**Background**

A drone-racing school flies its own fleet and pays for its own repairs. Students crash daily, mostly onto grass and hall floors. The school needs a bare frame for a 3-inch racing quadcopter and fits motors, electronics and battery itself. About 500 frames a year are needed. This is a cheap product: purchase price and spares matter more than the last gram.

**Goals**

- Carry 190 g of motors, electronics and battery. The battery is strapped on underneath.
- Take 5 N of thrust at each motor, and a landing load of 78 N on one motor mount, from a 1 m fall onto a hard floor.
- Let a broken motor support be changed at the field with hand tools, leaving the electronics in place. One kind of spare must fit every corner.
- Guard the sides of a 19 mm wide camera at the nose.
- Motor wires are taped to the frame. A chafed wire must not short through whatever it is taped to.

**Constraints**

- Bare frame: at most 55 g, and within 140 mm wide, 150 mm long and 50 mm high, to fit the school's cases.
- Motors: 18 mm across, with four M2 threads on a 12 mm circle. The shaft end and its clip need a 5 mm clear hole.
- Propellers: 76.2 mm across, turning 15 to 20 mm above the motor's mounting face, with at least 2 mm between the tips and anything beside them.
- Circuit boards: up to 27 mm square, on a 20 x 20 mm M2 pattern, in a stack up to 22 mm high.
- Two 3 mm antenna tubes stand towards the rear.
- Use outdoors and in halls, from 0 to 40 °C, on damp grass and in dust.

---

**What the crashes and the motors ask**

Flight is the mild case: 5 N up at each motor. The landing, 78 N on one mount, is almost sixteen times that. Most of the layout follows from the landing and from the repair after it.

**Splitting the frame where it breaks**

1. *Four separate arms.* A one-piece X has no joints, but one broken leg scraps the whole piece and the electronics must come off. Separate arms, about 83 mm long, nest well on a sheet and are changed singly.

2. *One arm for all corners.* The motor pad is not symmetric, so two arms lie face down. The long crash prongs then point fore and aft at every corner, and the school stocks one spare.

3. *Arms clamped between two plates.* Bolting them under a single 2 mm main plate saves a piece. In flight, though, two arms bring 10 N x 50 mm to the row of inner bolts. The main plate alone has about 7 mm³ of section modulus there, which gives about 70 MPa. With a brace plate below, the two have about 17 mm³ and see 29 MPa, even if they slip on the arms and bend separately.

4. *Two bolts an arm, 18.5 mm apart.* The motor axis is 69 mm from the inner bolt. A 78 N landing loads the outer bolt position with 78 x 69 / 18.5 = 291 N. At 10 mm pitch and the same free length it would be 472 N. The inner bolts stand 7.8 x 6.6 mm apart, which leaves 0.9 mm between their 5.7 mm heads. The arm roots are pointed and meet at the centre with 0.2 mm between their flats, so in a sideways knock they lean on each other once the bolt play is used up.

**Clearing propellers, camera and boards**

5. *Motor positions.* The arms lie 46.5° from the cross axis. The motors are 102.8 mm apart across and 106.7 mm fore and aft, so propellers side by side clear each other by 26.6 mm.

6. *An open cage on four standoffs.* Side walls would add mass and hide the boards. The front pair stands 27 mm apart. Being 5 mm across, they leave 22 mm for the camera and guard its sides. They clear the propeller tips by 3.0 mm.

7. *Rear standoffs on the arm bolts.* Each rear standoff is also the nut of its arm's outer bolt. That saves two nuts and two holes, and ties the cage through the whole clamp.

8. *Height.* The standoffs are 28 mm long. The board spacers take 2 mm, leaving 26 mm for a 22 mm stack, its screw heads and its wires. The lowest board lies 1 mm above the nuts.

**Choosing the sheet: price against the landing**

9. *Carbon twill in epoxy throughout.* The four kinds of flat piece hold about 22 cm³, and the metal parts weigh about 16 g.

| Sheet | Frame | Result |
|---|---|---|
| Aluminium | 75 g | Too heavy |
| Glass-epoxy | 57 g | Just too heavy |
| Carbon twill in epoxy | 50 g | Strong, but dear, and it conducts |
| Phenolic laminate | 47 g | Cheap and insulating, but weak |

I take carbon for the landing. Phenolic is cheaper and a chafed motor wire cannot short through it, but its arms would break at 46 to 80 N. The price of my choice is money, and a frame that conducts.

10. *Arm 5 mm thick.* It is about 9 mm wide at the outer bolt and 5.8 mm net of the hole, with about 23 mm³ of section modulus. Thrust gives 5 x 50.5 / 23 = 11 MPa. The landing gives 78 x 50.5 / 23 = 171 MPa. Carbon twill breaks at about 370 MPa, so the arm bears about 170 N, leaving out the notch effect of the hole. Phenolic breaks at about 100 to 175 MPa depending on grade, so the same arm would break at roughly 46 to 80 N. A 7 mm phenolic arm would bear about 90 N in the weakest grade, but it would add 8 g, use up the mass limit and still leave the plates weak. I keep 5 mm and treat the arm as the part that gets replaced.

11. *A sleeve on each arm.* Motor wires are taped along the arms, two of which lie face down, so bare carbon would let a chafed wire short on either face. A heat-shrink tube with a 0.5 mm wall insulates each arm all round. It ends 1 mm short of the motor and 1 mm short of the main plate's nearest edge, so that a sleeved arm still slides in. Along the middle of the arm, 3 to 4 mm beside the plates stays bare, and the wires must lift off before it. The four sleeves weigh about 2.5 g.

**Fastening into thin sheet**

12. *Press nuts in the main plate.* Six M3 nuts enter from above, so tightening pulls their heads onto the plate. Their serrations, 4.4 mm over the crests, bite into 4 mm holes, and no spanner is needed under the boards. Brace 2, arm 5, plate 2 and nut 1 add up to 10 mm, so M3 x 10 screws end flush.

13. *Board spacers with hidden flanges.* Each lies directly over an arm, between its bolts. A flange takes the pull of the boards from below, sunk 0.1 mm under the plate's face so that an arm still slides past.

**Bought parts**

- Four knurled aluminium standoffs, M3 x 28
- Six M3 press nuts
- ISO 7380 M3 screws: six of 10 mm, two of 16 mm, six of 8 mm
- Heat-shrink tube, 12.7 mm across and shrinking to half: four sleeves, each 32 mm long once shrunk

**Making 500 sets a year**

- All flat pieces are routed from sheet. Blanking dies would have to be paid off on 500 sets and remade for every change of outline.
- The arms are laid along the weave and the plates square to it, because the sheet is weaker aslant. Carbon dust harms the lungs and conducts, so it is drawn off at the cutter.
- Holes come first, then windows, then the outline with a 2 mm cutter. The smallest inside radius on an outline is 1.5 mm. The 0.6 mm window corners need a 1 mm cutter.
- Outlines are chamfered on both faces, 0.5 mm on arms and 0.4 mm on plates, so that edges do not cut wires. Each piece is turned over once.
- Nut and spacer holes are reamed, because the press fits depend on them.
- The board spacers are turned from free-cutting steel.

**Assembly and arm change**

1. Press six nuts into the main plate from above and four spacers from below. Slide a sleeve over the root of each arm and shrink it on with hot air.
2. Stand the two long screws up through the brace, in a nest that carries their heads. Lower the rear arms over them, then the main plate.
3. Run on the rear standoffs and start the rear inner screws, all half a turn loose.
4. Slide in each front arm and start its two screws. Tighten all eight to 0.5 N m. That is 830 to 1110 N, or 100 to 135 MPa on the 8.3 mm² under a nut head.
5. Stand the front standoffs on the main plate, screw them on from below, then fit the top plate. Every screw gets medium threadlocker.

Motor wires are taped to the sleeves and rise from there to the boards, clear of the plates. Spare arms are stocked with their sleeves on. To change an arm, take off the battery, free the motor, remove the arm's two screws, ease the others half a turn and slide it out. The boards stay in place.

**Verdict against the brief**

- Payload of 190 g: met. It weighs 1.9 N, against 20 N of total thrust that the frame carries.
- Thrust of 5 N a motor: met, with 11 MPa in the arm and about 29 MPa in the plates, against the sheet's 370 MPa.
- Landing of 78 N: not yet shown. The arm sees 171 MPa. In the plates I estimate 115 to 125 MPa, still to be tested, and 78 x 50 / 17 = 229 MPa if the craft's inertia takes up none of the bending. The carbon sheet's 370 MPa lies above all of these, but it holds only along the weave. A landing on one mount also twists the plates, which loads them aslant with up to 78 x 51.4 = 4009 N mm. The sums leave out this twist and the notch effect of the bolt holes. Both must be worked out before release, and the test must load one mount alone. In that worst case, though, the plates break at about 126 N or less, before the arm does, and the boards would have to come off. A thicker brace plate must be worked out, within the mass limit, so that the arm goes first.
- Arm change with the boards in place, one spare for all corners: met. The threadlocker must be renewed on every screw that was eased.
- Camera of 19 mm: met, 22 mm.
- Chafed wire: met on the arms, where the wires are taped to insulating sleeves. A sleeve that a crash has cut must be replaced before the next flight. Screws, nuts and standoffs are metal, and the carbon plates, the bare strip of arm beside them and the bare 1 mm at the motor conduct too, so wires must be kept off them.
- Mass of 55 g: open, at an estimated 53 g with the sleeves. That leaves only 2 g, which sheet 6% too thick would use up, so the first frame must still be weighed.
- Size: met, 122 x 132 x 42.3 mm, against 140 x 150 x 50 mm.
- Motor: met for the shaft, with a 5.4 mm bore for the 5 mm asked. The fixing is undecided: only three of its four screws are used, because the fourth hole would break through the arm's edge. The arm must be widened there, unless the school agrees to three.
- Propeller clearance of 2 mm: met, 3.0 mm.
- Boards: met for size, with 26 mm of height for a 22 mm stack. A 27 mm board clears the rear standoffs by 2 mm. The school must say how far parts stick out under the lowest board: over 1 mm they would touch the nuts, and the spacers must be taller.
- Antenna tubes: met, two 3.2 mm holes.
- Battery strap: to be tested. It passes over the main plate with 1 mm between nuts and boards, so it must be thin.
- Damp, dust and temperature: to be tested. Wet carbon hastens the corrosion of the steel and aluminium that touch it, and the clamp may relax. Blackening hardly protects steel, so the screws, nuts and spacers must change to stainless steel or get a proper coating.
- Price: not costed. Carbon is dear, so the frame and a spare arm must be priced in that sheet.

design.py (build123d, millimetres) builds the pieces and their assembly, and ends with product, the parts list, where each made piece names the folder of its shop programs. Its other words: bodies: what moves as one, the first standing still; joins: how the copies of a body hold; order: each copy with the way it comes from, and how far; part_of: the larger machine; carries: the load of its use; yearly: how many are made in a year; spec: the ratings, loads, sizes and flows of such a product; tools: tool points with their payload.

FILE: design.py
"""The nose points to -y."""
import math

from build123d import *


# Sheet
LAMINATE = "3K twill carbon in epoxy"
ARM_T, PLATE_T = 5, 2
ARM_CHAMFER, PLATE_CHAMFER = 0.5, 0.4  # round the outline, on both faces
M2_CLEAR, M3_CLEAR = 2.2, 3.2

# Layout of one quarter of the frame
ARM_ANGLE = 46.5  # from the x axis: a slightly stretched X
INNER_BOLT = (3.9, 3.3)
BOLT_PITCH = 18.5  # inner to outer bolt, along the arm
ARM_LENGTH = 69  # inner bolt to motor axis
STACK_PITCH = 20  # 20 x 20 flight controller pattern, M2
FRONT_POST = (13.5, -31.7)  # 3 clear of a 76.2 propeller, with 22 between the two for a 19 mm camera

# Arm: x runs outward from the motor axis, +y is the side of the long prong
MOTOR_CIRCLE = 12  # 13xx to 15xx motor base, M2 on a 12 mm circle
MOTOR_SCREW_ANGLES = (45, -45, -135)
MOTOR_BORE = 5.4  # clears the shaft end and its clip
ROOT_W, NECK_W = 8.6, 9.6
ROOT_GAP = 0.2  # between the flats of neighbouring arms, which meet when a crash takes up the play of the bolts
ROOT_TIP_R, ROOT_HEEL_R = 1.5, 2
PAD = [  # corners: x, y, radius
    (-12.5, -NECK_W / 2, 6), (-8.5, -7.2, 8), (-4, -9, 1),  # side lobe
    (0.2, -4, 4.2), (4.7, -8.8, 1.3), (8.7, -4.8, 1.5),  # scallop, blunt lobe
    (5, 0, 5), (9, 4.3, 3),  # scallop
]
PRONG, PRONG_R = (6.4, 7.2), 2.9  # takes a crash before the motor does
PRONG_ROOT = (0, 5, 9)

# Arm sleeve: heat-shrink tube, which keeps a chafed motor wire off the carbon
SLEEVE_T = 0.5  # wall as shrunk
SLEEVE = [(-41.8, 5.1), (-41.8, -5.1), (-14.2, -5.3), (-11.3, -6.1), (-10, -6.9), (-10, 5.4)]  # a wall outside the arm, 1 clear of the main plate and of an 18 mm motor

# Main plate: corners of the right half
MAIN_NOTCH = (0, -23.2, 3)
MAIN_FRONT_EAR_R, MAIN_REAR_EAR_R = 3.8, 4.3
MAIN_FLANK = [(17, -28.5, 6), (22.5, -16.5, 5), (6.3, 0, 1.5)]
MAIN_TAIL = [(9, 23.2, 12), (0, 21.4, 15)]

# Brace plate
BRACE_EAR_R = 4.8
BRACE_NOTCH = (0, 7.5, 8)  # between the front and between the rear legs, well rounded against the bending of a landing
BRACE_WAIST = (8, 0, 4)

# Top plate: corners of the right half
TOP_FRONT_EAR_R, TOP_REAR_EAR_R = 4.2, 4.6
TOP_NOTCH = [(4.6, -23.2, 5)]
TOP_FLANK = [(16, -25.5, 5), (13.4, -22, 3), (12.4, -11, 3), (9.7, -7.8, 2), (9.7, 3.4, 3)]
TOP_TAIL = [(5.5, 14, 10)]
WINDOW_R = 0.6
FRONT_WINDOW = [(2.8, -7.4), (3.9, -17), (9.4, -19.8), (10.3, -14), (7.6, -9.2)]
REAR_WINDOW = [(1.4, 2.4), (5.8, 2.4), (11.2, 10), (11, 12.2), (1.4, 6.3)]
ANTENNA_HOLE, ANTENNA_D = (2.6, 11), 3.2

# Standoff: the stock knurled aluminium M3 standoff of such frames
POST_D, POST_L = 5, 28
KNURL_STARTS, KNURL_LEAD = 16, 28  # rolled diamond knurl, DIN 82 RGE 1: grooves of both hands at 30 degrees to the axis
KNURL_DEPTH, KNURL_ROOT, KNURL_ANGLE = 0.2, 0.2, 120  # a groove's section along the axis
KNURL_PITCH = KNURL_LEAD / KNURL_STARTS
POST_THREAD_L = 9  # M3 at both ends
POST_TAP_DRILL, POST_MOUTH = 2.5, 3.2  # drilled right through and countersunk

# Board spacer: a flanged insert, pressed into the main plate from below. Its whole M2 thread is free for an M2x5 through a 1.6 board, or a 3 mm stud
SPACER_D, SPACER_H, SPACER_CHAMFER, SPACER_MOUTH = 4.2, 2, 0.2, 2.2
SPACER_HOLE = 4.3  # reamed; the barrel is the pilot
SHANK_D, SHANK_LEAD_IN = 4.35, 0.3  # as turned; a straight knurl raises crests of 4.6, which hold it against turning
FLANGE_D, FLANGE_T = 5.4, 0.6  # takes the pull of the boards
RECESS_D, RECESS_DEPTH = 5.6, 0.7  # the flange lies below the plate's face, so an arm slides past it
SHANK_L = PLATE_T - RECESS_DEPTH

# Press nut M3, hexagon head with a serrated shank
NUT_AF, NUT_H = 5, 1
NUT_HOLE = 4  # reamed
NUT_SHANK_D, NUT_SHANK_L, NUT_LEAD_IN = 3.9, 1.7, 0.3  # ends inside a plate that is 0.2 under size
NUT_TEETH, NUT_CREST_D = 20, 4.4  # the crests broach 0.2 into the plate and hold the nut against turning and pushing out

# Screws
M2, M3 = 2, 3
M2_PITCH, M3_PITCH = 0.4, 0.5
BUTTON_D, BUTTON_H, BUTTON_RIM, BUTTON_CROWN_D, BUTTON_KEY = 5.7, 1.65, 0.3, 2.6, 2  # ISO 7380 M3
POST_SCREW_L, ARM_SCREW_L, REAR_SCREW_L = 8, 10, 16  # lengths

# Heights of the undersides; the frame stands on its screw heads
Z_BRACE = BUTTON_H
Z_ARM = Z_BRACE + PLATE_T
Z_MAIN = Z_ARM + ARM_T
Z_DECK = Z_MAIN + PLATE_T
Z_TOP = Z_DECK + POST_L


def along_arm(distance):
    """The point of the rear right arm's centre line at that distance from its inner bolt."""
    a = math.radians(ARM_ANGLE)
    return INNER_BOLT[0] + distance * math.cos(a), INNER_BOLT[1] + distance * math.sin(a)


def pair(point):
    return [(-point[0], point[1]), point]


def four(point):
    """Front left, front right, rear left, rear right."""
    return pair((point[0], -point[1])) + pair(point)


OUTER_BOLT, MOTOR = along_arm(BOLT_PITCH), along_arm(ARM_LENGTH)
SPACERS = four((STACK_PITCH / 2, STACK_PITCH / 2))
NUTS = four(INNER_BOLT) + four(OUTER_BOLT)[:2]
FRONT_POSTS, REAR_POSTS = pair(FRONT_POST), pair(OUTER_BOLT)  # the rear standoffs are the nuts of their arms' outer bolts
POSTS = FRONT_POSTS + REAR_POSTS


def on_arm(point):
    """A point of the frame in the coordinates of the rear right arm."""
    p = (Vector(point) - Vector(MOTOR)).rotate(Axis.Z, -ARM_ANGLE)
    return p.X, p.Y


def ear(before, centre, radius, after):
    """The corner between two others whose rounding has the given centre."""
    sides = []
    for corner, turn in ((before, -1), (after, 1)):
        way = Vector(centre) - Vector(corner[:2])
        sides.append(Axis(corner[:2], way.rotate(Axis.Z, turn * math.degrees(math.asin(radius / way.length)))))
    tip = sides[0].intersect(sides[1])
    return tip.X, tip.Y, radius


def both_halves(right):
    """Corners of a plate that is symmetric about the y axis, from those of its right half."""
    return right + [(-x, y, r) for x, y, r in reversed(right) if x]


def profile(corners):
    """A sketch through corners (x, y, radius)."""
    with BuildSketch() as sketch:
        with BuildLine():
            FilletPolyline([c[:2] for c in corners], radius=[c[2] for c in corners], close=True)
        make_face()
    return sketch.sketch


def rims(part):
    """The outline's edges on the top and bottom faces."""
    return [edge for face in part.faces().filter_by(Plane.XY) for edge in face.outer_wire().edges()]


def make_arm():
    tip = Vector(on_arm((ROOT_GAP / 2, ROOT_GAP / 2)))
    slope = math.tan(math.radians(ARM_ANGLE))
    root = [
        (tip.X + (ROOT_W / 2 - tip.Y) * slope, ROOT_W / 2, ROOT_HEEL_R),
        (tip.X, tip.Y, ROOT_TIP_R),
        (tip.X + (ROOT_W / 2 + tip.Y) / slope, -ROOT_W / 2, ROOT_HEEL_R),
    ]
    with BuildPart() as arm:
        extrude(profile([*root, *PAD, ear(PAD[-1], PRONG, PRONG_R, PRONG_ROOT), PRONG_ROOT]), amount=ARM_T, dir=(0, 0, 1))
        chamfer(rims(arm.part), ARM_CHAMFER)
        Hole(MOTOR_BORE / 2)
        with Locations([Vector(MOTOR_CIRCLE / 2, 0).rotate(Axis.Z, a) for a in MOTOR_SCREW_ANGLES]):
            Hole(M2_CLEAR / 2)
        with Locations(on_arm(INNER_BOLT), on_arm(OUTER_BOLT)):
            Hole(M3_CLEAR / 2)
    return arm.part


def make_arm_sleeve(arm):
    with BuildPart() as sleeve:
        with BuildSketch(Plane.XY.offset(-SLEEVE_T)):
            Polygon(*SLEEVE, align=None)
        extrude(amount=ARM_T + 2 * SLEEVE_T)
        add(arm, mode=Mode.SUBTRACT)
    return sleeve.part


def make_main_plate():
    front_ear = ear(MAIN_NOTCH, FRONT_POST, MAIN_FRONT_EAR_R, MAIN_FLANK[0])
    rear_ear = ear(MAIN_FLANK[-1], OUTER_BOLT, MAIN_REAR_EAR_R, MAIN_TAIL[0])
    with BuildPart() as plate:
        extrude(profile(both_halves([MAIN_NOTCH, front_ear, *MAIN_FLANK, rear_ear, *MAIN_TAIL])), amount=PLATE_T, dir=(0, 0, 1))
        chamfer(rims(plate.part), PLATE_CHAMFER)
        with Locations(NUTS):
            Hole(NUT_HOLE / 2)
        with Locations(POSTS):
            Hole(M3_CLEAR / 2)
        with Locations([from_below(p, 0) for p in SPACERS]):
            CounterBoreHole(SPACER_HOLE / 2, RECESS_D / 2, RECESS_DEPTH)
    return plate.part


def make_brace_plate():
    rear = [ear(BRACE_WAIST, OUTER_BOLT, BRACE_EAR_R, BRACE_NOTCH), BRACE_NOTCH]
    front = [(x, -y, r) for x, y, r in reversed(rear)]
    with BuildPart() as plate:
        extrude(profile(both_halves([*front, BRACE_WAIST, *rear])), amount=PLATE_T, dir=(0, 0, 1))
        chamfer(rims(plate.part), PLATE_CHAMFER)
        with Locations(four(INNER_BOLT) + four(OUTER_BOLT)):
            Hole(M3_CLEAR / 2)
    return plate.part


def make_top_plate():
    front_ear = ear(TOP_NOTCH[-1], FRONT_POST, TOP_FRONT_EAR_R, TOP_FLANK[0])
    rear_ear = ear(TOP_FLANK[-1], OUTER_BOLT, TOP_REAR_EAR_R, TOP_TAIL[0])
    with BuildPart() as plate:
        extrude(profile(both_halves([*TOP_NOTCH, front_ear, *TOP_FLANK, rear_ear, *TOP_TAIL])), amount=PLATE_T, dir=(0, 0, 1))
        chamfer(rims(plate.part), PLATE_CHAMFER)
        for window in (FRONT_WINDOW, REAR_WINDOW):
            for side in (1, -1):
                extrude(profile([(side * x, y, WINDOW_R) for x, y in window]), amount=PLATE_T, dir=(0, 0, 1), mode=Mode.SUBTRACT)
        with Locations(POSTS):
            Hole(M3_CLEAR / 2)
        with Locations(pair(ANTENNA_HOLE)):
            Hole(ANTENNA_D / 2)
    return plate.part


def knurl_tooth():
    """One diamond, standing on the +x side of the standoff's core."""
    helix = math.atan(math.pi * (POST_D - KNURL_DEPTH) / KNURL_LEAD)
    flank = math.tan(math.radians(KNURL_ANGLE / 2))
    half = (KNURL_PITCH - KNURL_ROOT) / 2 - KNURL_DEPTH * flank
    wide = half * math.tan(helix)
    with BuildPart() as tooth:
        with BuildSketch(Plane.YZ.offset(POST_D / 2)):
            Polygon((wide, 0), (0, half), (-wide, 0), (0, -half), align=None)
        extrude(amount=-KNURL_DEPTH * 1.25)
        draft(tooth.faces().filter_by(Plane.YZ, reverse=True), Plane.YZ.offset(POST_D / 2), math.degrees(math.atan(flank * math.sin(helix))))
    return tooth.part


def make_standoff():
    tooth = knurl_tooth()
    rows = range(1, round(2 * POST_L / KNURL_PITCH))
    with BuildPart() as post:
        with BuildSketch():
            Circle(POST_D / 2 - KNURL_DEPTH)
        extrude(amount=POST_L)
        Hole(POST_TAP_DRILL / 2)
        with Locations(Plane.XY.offset(POST_L), -Plane.XY):
            CounterSinkHole(M3 / 2, POST_MOUTH / 2, POST_THREAD_L, 90)
        with Locations([Location((0, 0, row * KNURL_PITCH / 2), (0, 0, (k + (row + 1) / 2) * 360 / KNURL_STARTS)) for row in rows for k in range(KNURL_STARTS)]):
            add(tooth)
    return post.part


def make_board_spacer():
    foot = -SHANK_L - FLANGE_T
    with BuildPart() as spacer:
        with BuildSketch(Plane.XZ):
            Polygon((0, foot), (FLANGE_D / 2, foot), (FLANGE_D / 2, -SHANK_L), (SHANK_D / 2, -SHANK_L), (SHANK_D / 2, -SHANK_LEAD_IN),
                    (SPACER_D / 2, 0), (SPACER_D / 2, SPACER_H), (0, SPACER_H), align=None)
        revolve(axis=Axis.Z)
        chamfer(spacer.edges().filter_by(GeomType.CIRCLE).sort_by(Axis.Z)[-1], SPACER_CHAMFER)
        with Locations((0, 0, SPACER_H)):
            CounterSinkHole(M2 / 2, SPACER_MOUTH / 2, counter_sink_angle=90)
    return spacer.part


def make_press_nut():
    with BuildPart() as nut:
        with BuildSketch():
            RegularPolygon(NUT_AF / 2, 6, major_radius=False)
        extrude(amount=NUT_H)
        with BuildSketch():
            Circle(NUT_SHANK_D / 2)
        extrude(amount=-NUT_SHANK_L)
        with BuildSketch():
            with PolarLocations(NUT_SHANK_D / 2, NUT_TEETH):
                RegularPolygon((NUT_CREST_D - NUT_SHANK_D) / 2, 4)
        extrude(amount=NUT_LEAD_IN - NUT_SHANK_L)
        Hole(M3 / 2)
    return nut.part


def make_button_screw(length):
    with BuildPart() as screw:
        with BuildSketch(Plane.XZ):
            with BuildLine():
                Polyline((BUTTON_CROWN_D / 2, BUTTON_H), (0, BUTTON_H), (0, -length), (M3 / 2, -length), (M3 / 2, 0), (BUTTON_D / 2, 0), (BUTTON_D / 2, BUTTON_RIM))
                RadiusArc((BUTTON_CROWN_D / 2, BUTTON_H), (BUTTON_D / 2, BUTTON_RIM), BUTTON_D / 2)
            make_face()
        revolve(axis=Axis.Z)
        chamfer(screw.edges().filter_by(GeomType.CIRCLE).sort_by(Axis.Z)[0], M3 / 10)
        with BuildSketch(Plane.XY.offset(BUTTON_H)):
            RegularPolygon(BUTTON_KEY / 2, 6, major_radius=False)
        extrude(amount=-BUTTON_H * 2 / 3, mode=Mode.SUBTRACT)
    return screw.part


def outward(x, y):
    """Along the arm of that quarter, from its root to its motor."""
    a = math.radians(ARM_ANGLE)
    return math.copysign(math.cos(a), x), math.copysign(math.sin(a), y), 0


def arm_place(x, y):
    """All four arms are one piece; two lie face down, so that the long prongs point fore and aft."""
    face_up = x * y > 0
    return Location(Plane((x, y, Z_ARM if face_up else Z_MAIN), x_dir=outward(x, y), z_dir=(0, 0, 1 if face_up else -1)))


def from_below(point, z):
    return Location((*point, z), (180, 0, 0))


if __name__ == "__main__":
    arm, standoff, spacer, nut = make_arm(), make_standoff(), make_board_spacer(), make_press_nut()
    sleeve = make_arm_sleeve(arm)
    post_screw, arm_screw, rear_screw = (make_button_screw(length) for length in (POST_SCREW_L, ARM_SCREW_L, REAR_SCREW_L))
    assembly = Compound(children=[
        Location((0, 0, Z_MAIN)) * make_main_plate(),  # Main plate-1
        Location((0, 0, Z_BRACE)) * make_brace_plate(),  # Brace plate-1
        Location((0, 0, Z_TOP)) * make_top_plate(),  # Top plate-1
        *[arm_place(*p) * arm for p in four(MOTOR)],  # Arm
        *[arm_place(*p) * sleeve for p in four(MOTOR)],  # Arm sleeve
        *[Location((*p, Z_DECK)) * standoff for p in POSTS],  # Standoff
        *[Location((*p, Z_DECK)) * spacer for p in SPACERS],  # Board spacer
        *[Location((*p, Z_DECK)) * nut for p in NUTS],  # Press nut
        *[from_below(p, Z_BRACE) * arm_screw for p in NUTS],  # Arm screw
        *[from_below(p, Z_BRACE) * rear_screw for p in REAR_POSTS],  # Rear arm screw
        *[from_below(p, Z_MAIN) * post_screw for p in FRONT_POSTS],  # Standoff screw
        *[Location((*p, Z_TOP + PLATE_T)) * post_screw for p in POSTS],  # Standoff screw
    ])


def copies(name, *numbers):
    return [f"{name}-{n}" for n in numbers]


# The frame is rigid and has no joints or drives: its owner adds motors, propellers, boards, camera and battery.
PAYLOAD_KG = 0.19
THRUST = 5  # newtons, estimated for a 1407 motor on four cells at full throttle
LANDING = 78  # newtons at one pad, estimated for the flying craft after a fall of 1 m on a hard floor
UP, DOWN = [0, 0, 1], [0, 0, -1]
SHEET = {"material": LAMINATE, "finish": "#2a2c2d plastic"}

product = {
    "name": "3-inch racing quadcopter frame",
    "yearly": 500,
    "part_of": "3-inch racing quadcopter",
    "pieces": {
        "Main plate": {"folder": "main_plate", **SHEET},
        "Brace plate": {"folder": "brace_plate", **SHEET},
        "Top plate": {"folder": "top_plate", **SHEET},
        "Arm": {"folder": "arm", **SHEET},
        "Arm sleeve": {"bought": "heat-shrink tube 2:1, 12.7 across before shrinking, 32 long once shrunk", "material": "polyolefin", "finish": "#1c1c1c plastic", "grams": 0.6},
        "Standoff": {"bought": f"knurled aluminium standoff M3 x {POST_L}, {POST_D} across, female both ends", "material": "aluminium 6061-T6", "finish": "#363836 anodised", "grams": 0.9, "threads": [
            {"male": False, "d": M3, "pitch": M3_PITCH, "from": [0, 0, 0], "to": [0, 0, POST_THREAD_L]},
            {"male": False, "d": M3, "pitch": M3_PITCH, "from": [0, 0, POST_L], "to": [0, 0, POST_L - POST_THREAD_L]}]},
        "Board spacer": {"folder": "board_spacer", "material": "free-cutting steel 11SMnPb30", "finish": "blackened steel", "threads": [
            {"male": False, "d": M2, "pitch": M2_PITCH, "from": [0, 0, SPACER_H], "to": [0, 0, -SHANK_L - FLANGE_T]}]},
        "Press nut": {"bought": f"broaching press nut M3, hexagon {NUT_AF}, serrated shank {NUT_CREST_D} for a {NUT_HOLE} hole in {PLATE_T} mm laminate", "material": "steel", "finish": "blackened steel", "grams": 0.2, "threads": [
            {"male": False, "d": M3, "pitch": M3_PITCH, "from": [0, 0, NUT_H], "to": [0, 0, -NUT_SHANK_L]}]},
        "Arm screw": {"bought": f"ISO7380 M3x{ARM_SCREW_L}", "finish": "blackened steel"},
        "Rear arm screw": {"bought": f"ISO7380 M3x{REAR_SCREW_L}", "finish": "blackened steel"},
        "Standoff screw": {"bought": f"ISO7380 M3x{POST_SCREW_L}", "finish": "blackened steel"},
    },
    "bodies": {"frame": []},
    "joins": [[insert, "Main plate-1", "press"] for insert in copies("Press nut", 1, 2, 3, 4, 5, 6) + copies("Board spacer", 1, 2, 3, 4)]
             + [[f"Arm sleeve-{n}", f"Arm-{n}", "press"] for n in range(1, 5)],  # shrunk on
    # Every screw takes medium threadlocker, which is not listed as a join
    # M3 is tightened to 0.5 N m: 830 to 1110 N, or 100 to 135 MPa on the 8.3 mm2 under a press nut.
    "order": [
        {"group": "deck", "steps": [
            {"put": ["Main plate-1"]},
            {"put": copies("Press nut", 1, 2, 3, 4, 5, 6), "from": UP, "travel": 10},
            {"put": copies("Board spacer", 1, 2, 3, 4), "from": DOWN, "travel": 10}]},
        # Each sleeve is slid on over the root of its arm, then shrunk.
        *[{"group": f"arm{n}", "steps": [
            {"put": [f"Arm-{n}"]},
            {"put": [f"Arm sleeve-{n}"], "from": outward(-x, -y), "travel": 70}]} for n, (x, y) in enumerate(four(MOTOR), 1)],
        # The two long screws stand up through the brace as pilots for the rear arms and the deck.
        # A bench nest, open below for the driver, carries their heads; a stepped pin of it carries and clocks each rear arm by its motor bore.
        {"put": ["Brace plate-1"]},
        {"put": copies("Rear arm screw", 1, 2), "from": DOWN, "travel": 20},
        *[{"put": [arm], "from": UP, "travel": 20} for arm in ("@arm3", "@arm4")],
        {"put": ["@deck"], "from": UP, "travel": 15},
        {"put": copies("Standoff", 3, 4), "from": UP, "travel": 15},
        {"put": copies("Arm screw", 3, 4), "from": DOWN, "travel": 15},
        # With those screws half a turn loose, each front arm slides in between the plates up to the flats of its neighbours, as at an arm change. Then all eight are tightened.
        {"put": ["@arm1"], "from": outward(-1, -1), "travel": 35},
        {"put": copies("Arm screw", 1, 5), "from": DOWN, "travel": 15},
        {"put": ["@arm2"], "from": outward(1, -1), "travel": 35},
        {"put": copies("Arm screw", 2, 6), "from": DOWN, "travel": 15},
        {"put": copies("Standoff", 1, 2), "from": UP, "travel": 15},
        {"put": copies("Standoff screw", 1, 2), "from": DOWN, "travel": 20},
        {"put": ["Top plate-1"], "from": UP, "travel": 15},
        {"put": copies("Standoff screw", 3, 4, 5, 6), "from": UP, "travel": 15},
    ],
    "tools": [{"on": "Main plate-1", "at": [0, 0, Z_DECK + SPACER_H], "payload_kg": PAYLOAD_KG}],
    "carries": [{"on": ["Main plate-1"], "newtons": PAYLOAD_KG * 9.81}],
    "spec": {
        "grams": 53,
        "size": [122, 132, 42],
        "mates": [["Main plate-1", f"holes {STACK_PITCH}"], ["Arm-1", f"PCD {MOTOR_CIRCLE}"]],
        "loads": [{"on": f"Arm-{n}", "newtons": THRUST, "way": UP, "at": [*p, Z_MAIN]} for n, p in enumerate(four(MOTOR), 1)]
                 + [{"on": "Arm-4", "newtons": LANDING, "way": UP, "at": [*MOTOR, Z_ARM]}],
    },
}
